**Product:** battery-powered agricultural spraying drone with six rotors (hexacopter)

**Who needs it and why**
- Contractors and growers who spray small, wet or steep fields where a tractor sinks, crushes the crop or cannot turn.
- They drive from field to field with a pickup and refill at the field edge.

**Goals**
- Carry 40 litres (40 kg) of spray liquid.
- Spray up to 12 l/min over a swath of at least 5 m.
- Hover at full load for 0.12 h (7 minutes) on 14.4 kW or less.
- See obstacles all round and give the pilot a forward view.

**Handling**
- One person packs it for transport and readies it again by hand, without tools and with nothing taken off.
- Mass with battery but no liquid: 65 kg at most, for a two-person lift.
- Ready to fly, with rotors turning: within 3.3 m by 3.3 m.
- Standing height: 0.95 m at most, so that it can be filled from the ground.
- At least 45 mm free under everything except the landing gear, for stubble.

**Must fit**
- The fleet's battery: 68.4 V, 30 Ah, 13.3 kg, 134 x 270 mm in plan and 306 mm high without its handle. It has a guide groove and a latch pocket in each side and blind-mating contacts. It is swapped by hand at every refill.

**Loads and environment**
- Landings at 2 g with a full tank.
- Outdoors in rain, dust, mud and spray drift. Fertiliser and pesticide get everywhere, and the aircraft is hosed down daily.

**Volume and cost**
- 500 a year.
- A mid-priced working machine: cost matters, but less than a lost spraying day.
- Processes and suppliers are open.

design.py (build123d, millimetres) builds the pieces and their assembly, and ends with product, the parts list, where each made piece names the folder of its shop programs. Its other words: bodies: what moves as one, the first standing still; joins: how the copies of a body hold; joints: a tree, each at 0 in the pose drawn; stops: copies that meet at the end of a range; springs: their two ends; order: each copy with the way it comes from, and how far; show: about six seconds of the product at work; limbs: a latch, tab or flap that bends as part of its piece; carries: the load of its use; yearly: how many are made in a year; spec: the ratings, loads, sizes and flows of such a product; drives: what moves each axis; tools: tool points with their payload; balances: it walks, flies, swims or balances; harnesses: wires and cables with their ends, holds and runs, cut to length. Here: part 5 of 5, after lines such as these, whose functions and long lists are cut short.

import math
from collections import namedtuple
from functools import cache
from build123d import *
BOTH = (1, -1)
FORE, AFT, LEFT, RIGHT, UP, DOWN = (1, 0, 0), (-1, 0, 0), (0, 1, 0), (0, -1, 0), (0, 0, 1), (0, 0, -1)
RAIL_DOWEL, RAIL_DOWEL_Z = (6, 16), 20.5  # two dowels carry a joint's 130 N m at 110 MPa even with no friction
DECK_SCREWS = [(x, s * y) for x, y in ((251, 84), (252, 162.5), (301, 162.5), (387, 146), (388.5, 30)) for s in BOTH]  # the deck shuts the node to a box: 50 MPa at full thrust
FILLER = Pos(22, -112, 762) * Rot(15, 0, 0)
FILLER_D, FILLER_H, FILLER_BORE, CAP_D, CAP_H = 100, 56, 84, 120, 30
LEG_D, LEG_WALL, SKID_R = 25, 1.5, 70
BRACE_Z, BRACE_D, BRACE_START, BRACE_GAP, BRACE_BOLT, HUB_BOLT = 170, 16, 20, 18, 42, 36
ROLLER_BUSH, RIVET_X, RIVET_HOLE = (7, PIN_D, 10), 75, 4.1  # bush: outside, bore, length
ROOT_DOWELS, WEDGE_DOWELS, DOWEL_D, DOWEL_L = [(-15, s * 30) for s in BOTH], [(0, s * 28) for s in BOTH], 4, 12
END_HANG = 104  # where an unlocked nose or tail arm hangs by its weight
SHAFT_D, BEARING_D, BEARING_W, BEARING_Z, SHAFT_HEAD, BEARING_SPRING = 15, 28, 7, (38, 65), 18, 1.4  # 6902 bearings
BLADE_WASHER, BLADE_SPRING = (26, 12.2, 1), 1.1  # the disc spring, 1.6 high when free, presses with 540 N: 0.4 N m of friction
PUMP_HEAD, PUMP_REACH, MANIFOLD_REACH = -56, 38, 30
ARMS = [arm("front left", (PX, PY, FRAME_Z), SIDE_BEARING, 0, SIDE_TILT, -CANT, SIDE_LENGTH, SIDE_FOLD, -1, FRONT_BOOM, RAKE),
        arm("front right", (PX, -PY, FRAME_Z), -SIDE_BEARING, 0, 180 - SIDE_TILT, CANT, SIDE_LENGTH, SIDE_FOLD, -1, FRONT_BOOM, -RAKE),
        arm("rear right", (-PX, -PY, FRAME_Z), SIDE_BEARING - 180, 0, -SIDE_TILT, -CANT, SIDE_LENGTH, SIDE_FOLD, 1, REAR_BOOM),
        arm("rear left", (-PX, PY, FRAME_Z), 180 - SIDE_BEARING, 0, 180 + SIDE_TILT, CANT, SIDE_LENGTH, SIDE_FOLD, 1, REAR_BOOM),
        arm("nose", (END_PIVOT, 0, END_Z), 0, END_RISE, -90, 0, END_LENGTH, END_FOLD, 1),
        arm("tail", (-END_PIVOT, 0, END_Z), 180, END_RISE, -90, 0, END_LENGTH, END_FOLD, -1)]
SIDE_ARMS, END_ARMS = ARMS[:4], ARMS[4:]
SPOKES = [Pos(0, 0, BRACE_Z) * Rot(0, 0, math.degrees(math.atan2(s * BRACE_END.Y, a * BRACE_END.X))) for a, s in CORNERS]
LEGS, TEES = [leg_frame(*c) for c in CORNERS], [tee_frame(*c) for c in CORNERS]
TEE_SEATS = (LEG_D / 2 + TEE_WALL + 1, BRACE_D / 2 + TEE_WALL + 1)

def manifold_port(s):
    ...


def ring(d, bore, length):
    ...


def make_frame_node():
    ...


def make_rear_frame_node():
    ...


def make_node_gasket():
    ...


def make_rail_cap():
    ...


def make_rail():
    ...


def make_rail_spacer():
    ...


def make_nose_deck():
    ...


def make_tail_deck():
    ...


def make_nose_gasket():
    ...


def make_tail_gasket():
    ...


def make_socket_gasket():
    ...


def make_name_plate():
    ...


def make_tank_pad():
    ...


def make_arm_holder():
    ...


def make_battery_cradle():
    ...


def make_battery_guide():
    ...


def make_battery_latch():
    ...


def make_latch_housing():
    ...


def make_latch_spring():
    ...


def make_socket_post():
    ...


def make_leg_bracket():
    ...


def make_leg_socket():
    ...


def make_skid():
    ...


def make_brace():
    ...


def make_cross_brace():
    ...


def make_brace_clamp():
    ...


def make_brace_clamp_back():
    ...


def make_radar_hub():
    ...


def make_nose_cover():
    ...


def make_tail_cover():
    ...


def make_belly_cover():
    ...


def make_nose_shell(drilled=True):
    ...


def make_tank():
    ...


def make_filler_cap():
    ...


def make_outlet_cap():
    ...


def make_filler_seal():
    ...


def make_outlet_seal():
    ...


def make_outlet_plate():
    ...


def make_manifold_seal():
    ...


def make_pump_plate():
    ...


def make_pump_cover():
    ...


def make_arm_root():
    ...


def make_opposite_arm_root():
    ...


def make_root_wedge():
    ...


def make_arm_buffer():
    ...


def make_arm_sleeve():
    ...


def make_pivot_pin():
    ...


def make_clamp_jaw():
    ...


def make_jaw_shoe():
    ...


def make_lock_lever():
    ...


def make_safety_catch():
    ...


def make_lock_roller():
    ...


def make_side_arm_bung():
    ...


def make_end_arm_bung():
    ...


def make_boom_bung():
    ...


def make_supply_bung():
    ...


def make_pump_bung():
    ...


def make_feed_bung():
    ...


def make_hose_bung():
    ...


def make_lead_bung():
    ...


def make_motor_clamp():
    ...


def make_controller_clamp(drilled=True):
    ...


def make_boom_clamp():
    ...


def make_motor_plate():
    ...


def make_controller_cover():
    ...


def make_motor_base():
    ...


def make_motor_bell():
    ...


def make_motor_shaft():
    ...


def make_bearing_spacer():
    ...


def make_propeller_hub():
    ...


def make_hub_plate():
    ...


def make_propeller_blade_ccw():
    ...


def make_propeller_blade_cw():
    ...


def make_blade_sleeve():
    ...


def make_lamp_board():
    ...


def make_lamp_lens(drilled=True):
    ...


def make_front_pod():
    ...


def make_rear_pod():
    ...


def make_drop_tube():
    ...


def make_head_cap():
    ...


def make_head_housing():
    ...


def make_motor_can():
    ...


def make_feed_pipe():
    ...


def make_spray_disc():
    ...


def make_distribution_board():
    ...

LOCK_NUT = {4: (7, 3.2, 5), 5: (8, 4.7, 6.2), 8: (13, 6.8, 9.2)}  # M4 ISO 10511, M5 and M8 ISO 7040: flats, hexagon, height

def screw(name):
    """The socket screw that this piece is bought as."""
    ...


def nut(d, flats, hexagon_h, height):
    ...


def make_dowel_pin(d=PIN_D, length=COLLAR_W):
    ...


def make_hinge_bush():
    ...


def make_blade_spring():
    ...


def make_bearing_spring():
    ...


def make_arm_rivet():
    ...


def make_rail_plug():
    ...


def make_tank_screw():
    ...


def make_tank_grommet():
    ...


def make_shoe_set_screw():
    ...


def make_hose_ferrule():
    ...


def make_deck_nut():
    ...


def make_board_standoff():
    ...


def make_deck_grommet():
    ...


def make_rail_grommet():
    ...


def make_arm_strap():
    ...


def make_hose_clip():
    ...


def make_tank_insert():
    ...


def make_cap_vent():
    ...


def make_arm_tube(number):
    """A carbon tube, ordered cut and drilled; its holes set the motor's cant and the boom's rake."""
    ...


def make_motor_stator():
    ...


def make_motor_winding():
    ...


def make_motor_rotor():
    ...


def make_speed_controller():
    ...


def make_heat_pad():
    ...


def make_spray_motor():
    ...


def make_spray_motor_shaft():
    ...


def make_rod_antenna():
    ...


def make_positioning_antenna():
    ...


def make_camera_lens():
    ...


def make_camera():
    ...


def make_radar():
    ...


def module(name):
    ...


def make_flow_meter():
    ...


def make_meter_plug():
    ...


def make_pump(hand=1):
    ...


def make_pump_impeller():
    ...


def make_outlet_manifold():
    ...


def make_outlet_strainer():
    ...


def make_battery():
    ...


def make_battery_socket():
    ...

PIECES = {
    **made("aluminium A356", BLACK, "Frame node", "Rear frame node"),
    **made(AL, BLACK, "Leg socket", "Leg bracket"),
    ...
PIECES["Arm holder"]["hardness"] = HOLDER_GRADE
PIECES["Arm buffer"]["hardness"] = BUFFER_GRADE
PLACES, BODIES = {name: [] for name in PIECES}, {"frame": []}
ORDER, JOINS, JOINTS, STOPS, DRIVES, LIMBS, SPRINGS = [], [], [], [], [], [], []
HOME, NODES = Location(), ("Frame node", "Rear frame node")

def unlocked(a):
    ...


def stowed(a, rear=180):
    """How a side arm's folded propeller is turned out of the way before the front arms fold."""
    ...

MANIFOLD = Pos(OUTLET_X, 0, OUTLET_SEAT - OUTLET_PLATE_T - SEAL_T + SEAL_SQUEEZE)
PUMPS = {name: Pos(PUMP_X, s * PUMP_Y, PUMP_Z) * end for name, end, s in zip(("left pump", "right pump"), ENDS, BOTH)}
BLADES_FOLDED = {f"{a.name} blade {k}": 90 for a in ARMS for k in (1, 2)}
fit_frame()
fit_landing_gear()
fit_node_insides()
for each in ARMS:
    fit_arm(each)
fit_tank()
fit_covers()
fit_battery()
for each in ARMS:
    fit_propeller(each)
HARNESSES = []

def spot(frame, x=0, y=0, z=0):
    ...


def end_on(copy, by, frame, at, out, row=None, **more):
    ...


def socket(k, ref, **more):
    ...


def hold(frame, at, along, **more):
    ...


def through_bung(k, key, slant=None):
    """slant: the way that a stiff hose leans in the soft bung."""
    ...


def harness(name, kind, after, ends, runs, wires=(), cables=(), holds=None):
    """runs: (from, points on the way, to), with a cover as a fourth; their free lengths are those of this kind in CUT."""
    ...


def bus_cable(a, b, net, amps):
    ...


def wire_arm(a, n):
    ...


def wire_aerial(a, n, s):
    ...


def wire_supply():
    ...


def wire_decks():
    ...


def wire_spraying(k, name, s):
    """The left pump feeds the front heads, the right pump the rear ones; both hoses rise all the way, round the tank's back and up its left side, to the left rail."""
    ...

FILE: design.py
def wire_radar():
    """Its cable is tied along the front left brace and leg."""
    holds = {**{f"brace {n}": hold(SPOKES[0], (x, 0, BRACE_D / 2 + 2.2), FORE, tie="Brace-1") for n, x in enumerate((110, 220, 320), 1)},
             **{f"leg {n}": hold(LEGS[0], (-LEG_D / 2 - 2.2, 0, -z), UP, tie="Skid-1") for n, z in enumerate((330, 220, 110), 1)}, "node": through_bung(0, "radar")}
    stations = ["radar", *holds, "board"]
    ways = {"leg 3": [[222, 150, 535], [222, 134, 570]], "node": [[266, 104, 584], [288, 60, 616], [286, 0, 616]]}
    harness("radar", "radar", "Board screw-8", {"radar": end_on("Radar-1", "M8 4", HOME, (0, 0, BRACE_Z - TEE_SEATS[1]), UP), "board": socket(0, "J15")},
            [(a, ways.get(a, []), b) for a, b in zip(stations, stations[1:])], (), [bus_cable("board", "radar", "RADAR", 0.8)], holds)


HOSES = {8: 5, 10: 7, 12: 8}  # outside: bore; the smallest is stretched over the feed pipe
ARM_SOCKETS = [(k, s, refs) for k in (0, 1) for s, refs in ((1, ("J6", "J9")), (-1, ("J7", "J10")))] + [(k, 0, ("J8", None)) for k in (0, 1)]
THROTTLES = {"J6": "PWM1", "J7": "PWM2", "J8": "PWM3"}
THROTTLE_PINS = ["PWM1", "PWM2", "PWM3", "RTN", "PWM4", "PWM5", "PWM6", "RTN"]
DECKS_ON = [f"Deck screw-{k * len(DECK_SCREWS)}" for k in (1, 2)]
wire_supply()
for number, each in enumerate(ARMS, 1):
    wire_arm(each, number)
for number, hand in enumerate(BOTH, 1):
    wire_aerial(ARMS[number - 1], number, hand)
for number, (each, hand) in enumerate(zip(PUMPS, BOTH)):
    wire_spraying(number, each, hand)
wire_radar()
wire_decks()

if __name__ == "__main__":
    assembly = Compound(children=[
        *[place * make_frame_node() for place in PLACES["Frame node"]],  # Frame node
        *[place * make_rear_frame_node() for place in PLACES["Rear frame node"]],  # Rear frame node
        *[place * make_leg_socket() for place in PLACES["Leg socket"]],  # Leg socket
        *[place * make_rail() for place in PLACES["Rail"]],  # Rail
        *[place * make_skid() for place in PLACES["Skid"]],  # Skid
        *[place * make_brace() for place in PLACES["Brace"]],  # Brace
        *[place * make_cross_brace() for place in PLACES["Cross brace"]],  # Cross brace
        *[place * make_arm_root() for place in PLACES["Arm root"]],  # Arm root
        *[place * make_opposite_arm_root() for place in PLACES["Opposite arm root"]],  # Opposite arm root
        *[place * make_root_wedge() for place in PLACES["Root wedge"]],  # Root wedge
        *[place * make_arm_sleeve() for place in PLACES["Arm sleeve"]],  # Arm sleeve
        *[place * make_clamp_jaw() for place in PLACES["Clamp jaw"]],  # Clamp jaw
        *[place * make_jaw_shoe() for place in PLACES["Jaw shoe"]],  # Jaw shoe
        *[place * make_lock_lever() for place in PLACES["Lock lever"]],  # Lock lever
        *[place * make_safety_catch() for place in PLACES["Safety catch"]],  # Safety catch
        *[place * make_motor_clamp() for place in PLACES["Motor clamp"]],  # Motor clamp
        *[place * make_controller_clamp() for place in PLACES["Controller clamp"]],  # Controller clamp
        *[place * make_motor_plate() for place in PLACES["Motor plate"]],  # Motor plate
        *[place * make_motor_base() for place in PLACES["Motor base"]],  # Motor base
        *[place * make_motor_bell() for place in PLACES["Motor bell"]],  # Motor bell
        *[place * make_propeller_hub() for place in PLACES["Propeller hub"]],  # Propeller hub
        *[place * make_hub_plate() for place in PLACES["Hub plate"]],  # Hub plate
        *[place * make_boom_clamp() for place in PLACES["Boom clamp"]],  # Boom clamp
        *[place * make_drop_tube() for place in PLACES["Drop tube"]],  # Drop tube
        *[place * make_pump_plate() for place in PLACES["Pump plate"]],  # Pump plate
        *[place * make_battery_latch() for place in PLACES["Battery latch"]],  # Battery latch
        *[place * make_latch_housing() for place in PLACES["Latch housing"]],  # Latch housing
        *[place * make_latch_spring() for place in PLACES["Latch spring"]],  # Latch spring
        *[place * make_socket_post() for place in PLACES["Socket post"]],  # Socket post
        *[place * make_head_housing() for place in PLACES["Head housing"]],  # Head housing
        *[place * make_motor_can() for place in PLACES["Motor can"]],  # Motor can
        *[place * make_bearing_spacer() for place in PLACES["Bearing spacer"]],  # Bearing spacer
        *[place * make_rail_spacer() for place in PLACES["Rail spacer"]],  # Rail spacer
        *[place * make_leg_bracket() for place in PLACES["Leg bracket"]],  # Leg bracket
        *[place * make_nose_deck() for place in PLACES["Nose deck"]],  # Nose deck
        *[place * make_tail_deck() for place in PLACES["Tail deck"]],  # Tail deck
        *[place * make_battery_cradle() for place in PLACES["Battery cradle"]],  # Battery cradle
        *[place * make_name_plate() for place in PLACES["Name plate"]],  # Name plate
        *[place * make_nose_shell() for place in PLACES["Nose shell"]],  # Nose shell
        *[place * make_pump_cover() for place in PLACES["Pump cover"]],  # Pump cover
        *[place * make_controller_cover() for place in PLACES["Controller cover"]],  # Controller cover
        *[place * make_feed_pipe() for place in PLACES["Feed pipe"]],  # Feed pipe
        *[place * make_lock_roller() for place in PLACES["Lock roller"]],  # Lock roller
        *[place * make_motor_shaft() for place in PLACES["Motor shaft"]],  # Motor shaft
        *[place * make_pivot_pin() for place in PLACES["Pivot pin"]],  # Pivot pin
        *[place * make_blade_sleeve() for place in PLACES["Blade sleeve"]],  # Blade sleeve
        *[place * make_nose_cover() for place in PLACES["Nose cover"]],  # Nose cover
        *[place * make_tail_cover() for place in PLACES["Tail cover"]],  # Tail cover
        *[place * make_belly_cover() for place in PLACES["Belly cover"]],  # Belly cover
        *[place * make_front_pod() for place in PLACES["Front pod"]],  # Front pod
        *[place * make_rear_pod() for place in PLACES["Rear pod"]],  # Rear pod
        *[place * make_brace_clamp() for place in PLACES["Brace clamp"]],  # Brace clamp
        *[place * make_brace_clamp_back() for place in PLACES["Brace clamp back"]],  # Brace clamp back
        *[place * make_radar_hub() for place in PLACES["Radar hub"]],  # Radar hub
        *[place * make_head_cap() for place in PLACES["Head cap"]],  # Head cap
        *[place * make_propeller_blade_ccw() for place in PLACES["Propeller blade CCW"]],  # Propeller blade CCW
        *[place * make_propeller_blade_cw() for place in PLACES["Propeller blade CW"]],  # Propeller blade CW
        *[place * make_spray_disc() for place in PLACES["Spray disc"]],  # Spray disc
        *[place * make_filler_cap() for place in PLACES["Filler cap"]],  # Filler cap
        *[place * make_outlet_cap() for place in PLACES["Outlet cap"]],  # Outlet cap
        *[place * make_outlet_plate() for place in PLACES["Outlet plate"]],  # Outlet plate
        *[place * make_tank() for place in PLACES["Tank"]],  # Tank
        *[place * make_arm_holder() for place in PLACES["Arm holder"]],  # Arm holder
        *[place * make_battery_guide() for place in PLACES["Battery guide"]],  # Battery guide
        *[place * make_lamp_lens() for place in PLACES["Lamp lens"]],  # Lamp lens
        *[place * make_side_arm_bung() for place in PLACES["Side arm bung"]],  # Side arm bung
        *[place * make_end_arm_bung() for place in PLACES["End arm bung"]],  # End arm bung
        *[place * make_boom_bung() for place in PLACES["Boom bung"]],  # Boom bung
        *[place * make_supply_bung() for place in PLACES["Supply bung"]],  # Supply bung
        *[place * make_pump_bung() for place in PLACES["Pump bung"]],  # Pump bung
        *[place * make_feed_bung() for place in PLACES["Feed bung"]],  # Feed bung
        *[place * make_hose_bung() for place in PLACES["Hose bung"]],  # Hose bung
        *[place * make_lead_bung() for place in PLACES["Lead bung"]],  # Lead bung
        *[place * make_rail_cap() for place in PLACES["Rail cap"]],  # Rail cap
        *[place * make_tank_pad() for place in PLACES["Tank pad"]],  # Tank pad
        *[place * make_arm_buffer() for place in PLACES["Arm buffer"]],  # Arm buffer
        *[place * make_filler_seal() for place in PLACES["Filler seal"]],  # Filler seal
        *[place * make_outlet_seal() for place in PLACES["Outlet seal"]],  # Outlet seal
        *[place * make_manifold_seal() for place in PLACES["Manifold seal"]],  # Manifold seal
        *[place * make_nose_gasket() for place in PLACES["Nose gasket"]],  # Nose gasket
        *[place * make_tail_gasket() for place in PLACES["Tail gasket"]],  # Tail gasket
        *[place * make_socket_gasket() for place in PLACES["Socket gasket"]],  # Socket gasket
        *[place * make_node_gasket() for place in PLACES["Node gasket"]],  # Node gasket
        *[place * make_distribution_board() for place in PLACES["Distribution board"]],  # Distribution board
        *[place * make_lamp_board() for place in PLACES["Lamp board"]],  # Lamp board
        *[place * screw("Rail screw") for place in PLACES["Rail screw"]],  # Rail screw
        *[place * screw("Root screw") for place in PLACES["Root screw"]],  # Root screw
        *[place * screw("Latch handle") for place in PLACES["Latch handle"]],  # Latch handle
        *[place * screw("Boom pinch screw") for place in PLACES["Boom pinch screw"]],  # Boom pinch screw
        *[place * screw("Catch screw") for place in PLACES["Catch screw"]],  # Catch screw
        *[place * screw("Catch stud") for place in PLACES["Catch stud"]],  # Catch stud
        *[place * screw("Shoe screw") for place in PLACES["Shoe screw"]],  # Shoe screw
        *[place * screw("End root screw") for place in PLACES["End root screw"]],  # End root screw
        *[place * screw("Wedge screw") for place in PLACES["Wedge screw"]],  # Wedge screw
        *[place * screw("Blade bolt") for place in PLACES["Blade bolt"]],  # Blade bolt
        *[place * screw("Shaft screw") for place in PLACES["Shaft screw"]],  # Shaft screw
        *[place * screw("Leg screw") for place in PLACES["Leg screw"]],  # Leg screw
        *[place * screw("Bracket screw") for place in PLACES["Bracket screw"]],  # Bracket screw
        *[place * screw("Holder screw") for place in PLACES["Holder screw"]],  # Holder screw
        *[place * screw("Latch screw") for place in PLACES["Latch screw"]],  # Latch screw
        *[place * screw("Plate screw") for place in PLACES["Plate screw"]],  # Plate screw
        *[place * screw("Motor screw") for place in PLACES["Motor screw"]],  # Motor screw
        *[place * screw("Tee screw") for place in PLACES["Tee screw"]],  # Tee screw
        *[place * screw("Hub screw") for place in PLACES["Hub screw"]],  # Hub screw
        *[place * screw("Brace screw") for place in PLACES["Brace screw"]],  # Brace screw
        *[place * screw("Boom screw") for place in PLACES["Boom screw"]],  # Boom screw
        *[place * screw("Pinch screw") for place in PLACES["Pinch screw"]],  # Pinch screw
        *[place * screw("Deck screw") for place in PLACES["Deck screw"]],  # Deck screw
        *[place * screw("Belly screw") for place in PLACES["Belly screw"]],  # Belly screw
        *[place * screw("Cradle screw") for place in PLACES["Cradle screw"]],  # Cradle screw
        *[place * screw("Pump screw") for place in PLACES["Pump screw"]],  # Pump screw
        *[place * screw("Meter screw") for place in PLACES["Meter screw"]],  # Meter screw
        *[place * screw("Guide screw") for place in PLACES["Guide screw"]],  # Guide screw
        *[place * screw("Cover screw") for place in PLACES["Cover screw"]],  # Cover screw
        *[place * screw("Pod screw") for place in PLACES["Pod screw"]],  # Pod screw
        *[place * screw("Head screw") for place in PLACES["Head screw"]],  # Head screw
        *[place * screw("Camera screw") for place in PLACES["Camera screw"]],  # Camera screw
        *[place * screw("Socket screw") for place in PLACES["Socket screw"]],  # Socket screw
        *[place * screw("Controller screw") for place in PLACES["Controller screw"]],  # Controller screw
        *[place * screw("Short controller screw") for place in PLACES["Short controller screw"]],  # Short controller screw
        *[place * screw("Board screw") for place in PLACES["Board screw"]],  # Board screw
        *[place * screw("Module screw") for place in PLACES["Module screw"]],  # Module screw
        *[place * screw("Pivot screw") for place in PLACES["Pivot screw"]],  # Pivot screw
        *[place * screw("Index screw") for place in PLACES["Index screw"]],  # Index screw
        *[place * screw("Lens screw") for place in PLACES["Lens screw"]],  # Lens screw
        *[place * screw("Collar screw") for place in PLACES["Collar screw"]],  # Collar screw
        *[place * nut(4, *LOCK_NUT[4]) for place in PLACES["Collar nut"]],  # Collar nut
        *[place * make_tank_screw() for place in PLACES["Tank screw"]],  # Tank screw
        *[place * make_shoe_set_screw() for place in PLACES["Shoe set screw"]],  # Shoe set screw
        *[place * make_deck_nut() for place in PLACES["Deck nut"]],  # Deck nut
        *[place * nut(5, *LOCK_NUT[5]) for place in PLACES["Leg nut"]],  # Leg nut
        *[place * nut(5, *LOCK_NUT[5]) for place in PLACES["Disc nut"]],  # Disc nut
        *[place * nut(4, *LOCK_NUT[4]) for place in PLACES["Tee nut"]],  # Tee nut
        *[place * nut(10, 16, 5, 5) for place in PLACES["Antenna nut"]],  # Antenna nut
        *[place * make_dowel_pin() for place in PLACES["Jaw pin"]],  # Jaw pin
        *[place * make_dowel_pin() for place in PLACES["Lever pin"]],  # Lever pin
        *[place * make_dowel_pin() for place in PLACES["Roller pin"]],  # Roller pin
        *[place * make_dowel_pin(*RAIL_DOWEL) for place in PLACES["Rail dowel"]],  # Rail dowel
        *[place * make_dowel_pin(DOWEL_D, DOWEL_L) for place in PLACES["Root dowel"]],  # Root dowel
        *[place * ring(10, 5.3, 0.5) for place in PLACES["Lever wave washer"]],  # Lever wave washer
        *[place * ring(10, 5.3, 0.5) for place in PLACES["Jaw wave washer"]],  # Jaw wave washer
        *[place * ring(BEARING_D, 19.4, BEARING_W) for place in PLACES["Bearing outer ring"]],  # Bearing outer ring
        *[place * ring(19.2, SHAFT_D, BEARING_W) for place in PLACES["Bearing inner ring"]],  # Bearing inner ring
        *[place * ring(18, 6.4, 1.6) for place in PLACES["Shaft washer"]],  # Shaft washer
        *[place * ring(*BLADE_WASHER) for place in PLACES["Blade washer"]],  # Blade washer
        *[place * ring(*BLADE_WASHER) for place in PLACES["Blade shim"]],  # Blade shim
        *[place * make_blade_spring() for place in PLACES["Blade spring"]],  # Blade spring
        *[place * nut(8, *LOCK_NUT[8]) for place in PLACES["Blade nut"]],  # Blade nut
        *[place * make_bearing_spring() for place in PLACES["Bearing spring"]],  # Bearing spring
        *[place * ring(*ROLLER_BUSH) for place in PLACES["Roller bush"]],  # Roller bush
        *[place * make_arm_rivet() for place in PLACES["Arm rivet"]],  # Arm rivet
        *[place * make_rail_plug() for place in PLACES["Rail plug"]],  # Rail plug
        *[place * make_tank_grommet() for place in PLACES["Tank grommet"]],  # Tank grommet
        *[place * make_hose_ferrule() for place in PLACES["Hose ferrule"]],  # Hose ferrule
        *[place * make_hinge_bush() for place in PLACES["Hinge bush"]],  # Hinge bush
        *[place * make_heat_pad() for place in PLACES["Heat pad"]],  # Heat pad
        *[place * make_board_standoff() for place in PLACES["Board standoff"]],  # Board standoff
        *[place * make_deck_grommet() for place in PLACES["Deck grommet"]],  # Deck grommet
        *[place * make_rail_grommet() for place in PLACES["Rail grommet"]],  # Rail grommet
        *[place * make_hose_clip() for place in PLACES["Hose clip"]],  # Hose clip
        *[place * make_arm_strap() for place in PLACES["Arm strap"]],  # Arm strap
        *[place * make_tank_insert() for place in PLACES["Tank insert"]],  # Tank insert
        *[place * make_cap_vent() for place in PLACES["Cap vent"]],  # Cap vent
        *[place * make_arm_tube(0) for place in PLACES["Front left arm tube"]],  # Front left arm tube
        *[place * make_arm_tube(1) for place in PLACES["Front right arm tube"]],  # Front right arm tube
        *[place * make_arm_tube(2) for place in PLACES["Rear right arm tube"]],  # Rear right arm tube
        *[place * make_arm_tube(3) for place in PLACES["Rear left arm tube"]],  # Rear left arm tube
        *[place * make_arm_tube(4) for place in PLACES["Short arm tube"]],  # Short arm tube
        *[place * make_motor_stator() for place in PLACES["Motor stator"]],  # Motor stator
        *[place * make_motor_winding() for place in PLACES["Motor winding"]],  # Motor winding
        *[place * make_motor_rotor() for place in PLACES["Motor rotor"]],  # Motor rotor
        *[place * make_speed_controller() for place in PLACES["Speed controller"]],  # Speed controller
        *[place * make_spray_motor() for place in PLACES["Spray motor"]],  # Spray motor
        *[place * make_spray_motor_shaft() for place in PLACES["Spray motor shaft"]],  # Spray motor shaft
        *[place * make_pump() for place in PLACES["Pump"]],  # Pump
        *[place * make_pump(-1) for place in PLACES["Right pump"]],  # Right pump
        *[place * make_pump_impeller() for place in PLACES["Pump impeller"]],  # Pump impeller
        *[place * make_outlet_manifold() for place in PLACES["Outlet manifold"]],  # Outlet manifold
        *[place * make_outlet_strainer() for place in PLACES["Outlet strainer"]],  # Outlet strainer
        *[place * make_flow_meter() for place in PLACES["Flow meter"]],  # Flow meter
        *[place * make_meter_plug() for place in PLACES["Meter plug"]],  # Meter plug
        *[place * make_battery() for place in PLACES["Battery"]],  # Battery
        *[place * make_battery_socket() for place in PLACES["Battery socket"]],  # Battery socket
        *[place * module("Flight controller") for place in PLACES["Flight controller"]],  # Flight controller
        *[place * module("Positioning receiver") for place in PLACES["Positioning receiver"]],  # Positioning receiver
        *[place * module("Radio") for place in PLACES["Radio"]],  # Radio
        *[place * module("Power module") for place in PLACES["Power module"]],  # Power module
        *[place * module("Avionics supply") for place in PLACES["Avionics supply"]],  # Avionics supply

        *[place * make_positioning_antenna() for place in PLACES["Positioning antenna"]],  # Positioning antenna
        *[place * make_rod_antenna() for place in PLACES["Rod antenna"]],  # Rod antenna
        *[place * make_camera() for place in PLACES["Camera"]],  # Camera
        *[place * make_camera_lens() for place in PLACES["Camera lens"]],  # Camera lens
        *[place * make_radar() for place in PLACES["Radar"]],  # Radar
    ])

SPRAYING = {f"{a.name} rotor": 1800 * a.sense for a in ARMS} | {f"{a.name} spray disc": 3600 for a in SIDE_ARMS} | {name: 1800 * hand for name, hand in zip(PUMPS, BOTH)}
FOLDING = [{joint: to for a in ARMS for joint, to in unlocked(a).items() if joint.endswith(part)} for part in ("catch", "lever", "jaw")]
FOLDING[-1] |= BLADES_FOLDED
# The rear propellers turn as their arms fold, and so pass inside the aerials
FOLDING += [{f"{a.name} arm": END_HANG if a in END_ARMS else a.fold for a in ARMS[2:]} | {joint: to for a in SIDE_ARMS for joint, to in stowed(a, 150).items()},
            {f"{a.name} arm": a.fold for a in ARMS[:2]}]
product = {
    "name": "Agricultural spraying hexacopter drone",
    "yearly": 500,
    "pieces": PIECES, "bodies": BODIES, "joins": JOINS, "stops": STOPS, "limbs": LIMBS, "springs": SPRINGS, "drives": DRIVES, "order": ORDER, "harnesses": HARNESSES,
    "joints": sorted(JOINTS, key=lambda joint: joint["on"] != "frame"),
    "balances": True,
    "tools": [{"on": "Tank-1", "at": [70, 0, 520], "payload_kg": 40}],
    "carries": [{"on": ["Tank-1"], "newtons": 400}],
    "spec": {"grams": 50300, "volts": 68.4, "watts": 14400, "run_hours": 0.12, "use": "vehicle, outdoor, wet", "rpm": 2500,
             "flows": [{"of": "water", "bar": 0, "in": spot(FILLER, z=FILLER_H - 10), "out": spot(MANIFOLD * Pos(0, 0, -16), *manifold_port(1) * (MANIFOLD_REACH - 2)), "bore": 6}]},
    "show": [*({"move": move, "seconds": 0.35} for move in FOLDING), *({"move": dict.fromkeys(move, 0), "seconds": 0.35} for move in reversed(FOLDING)),
             {"move": SPRAYING, "light": True, "seconds": 3, "steady": True}],
}
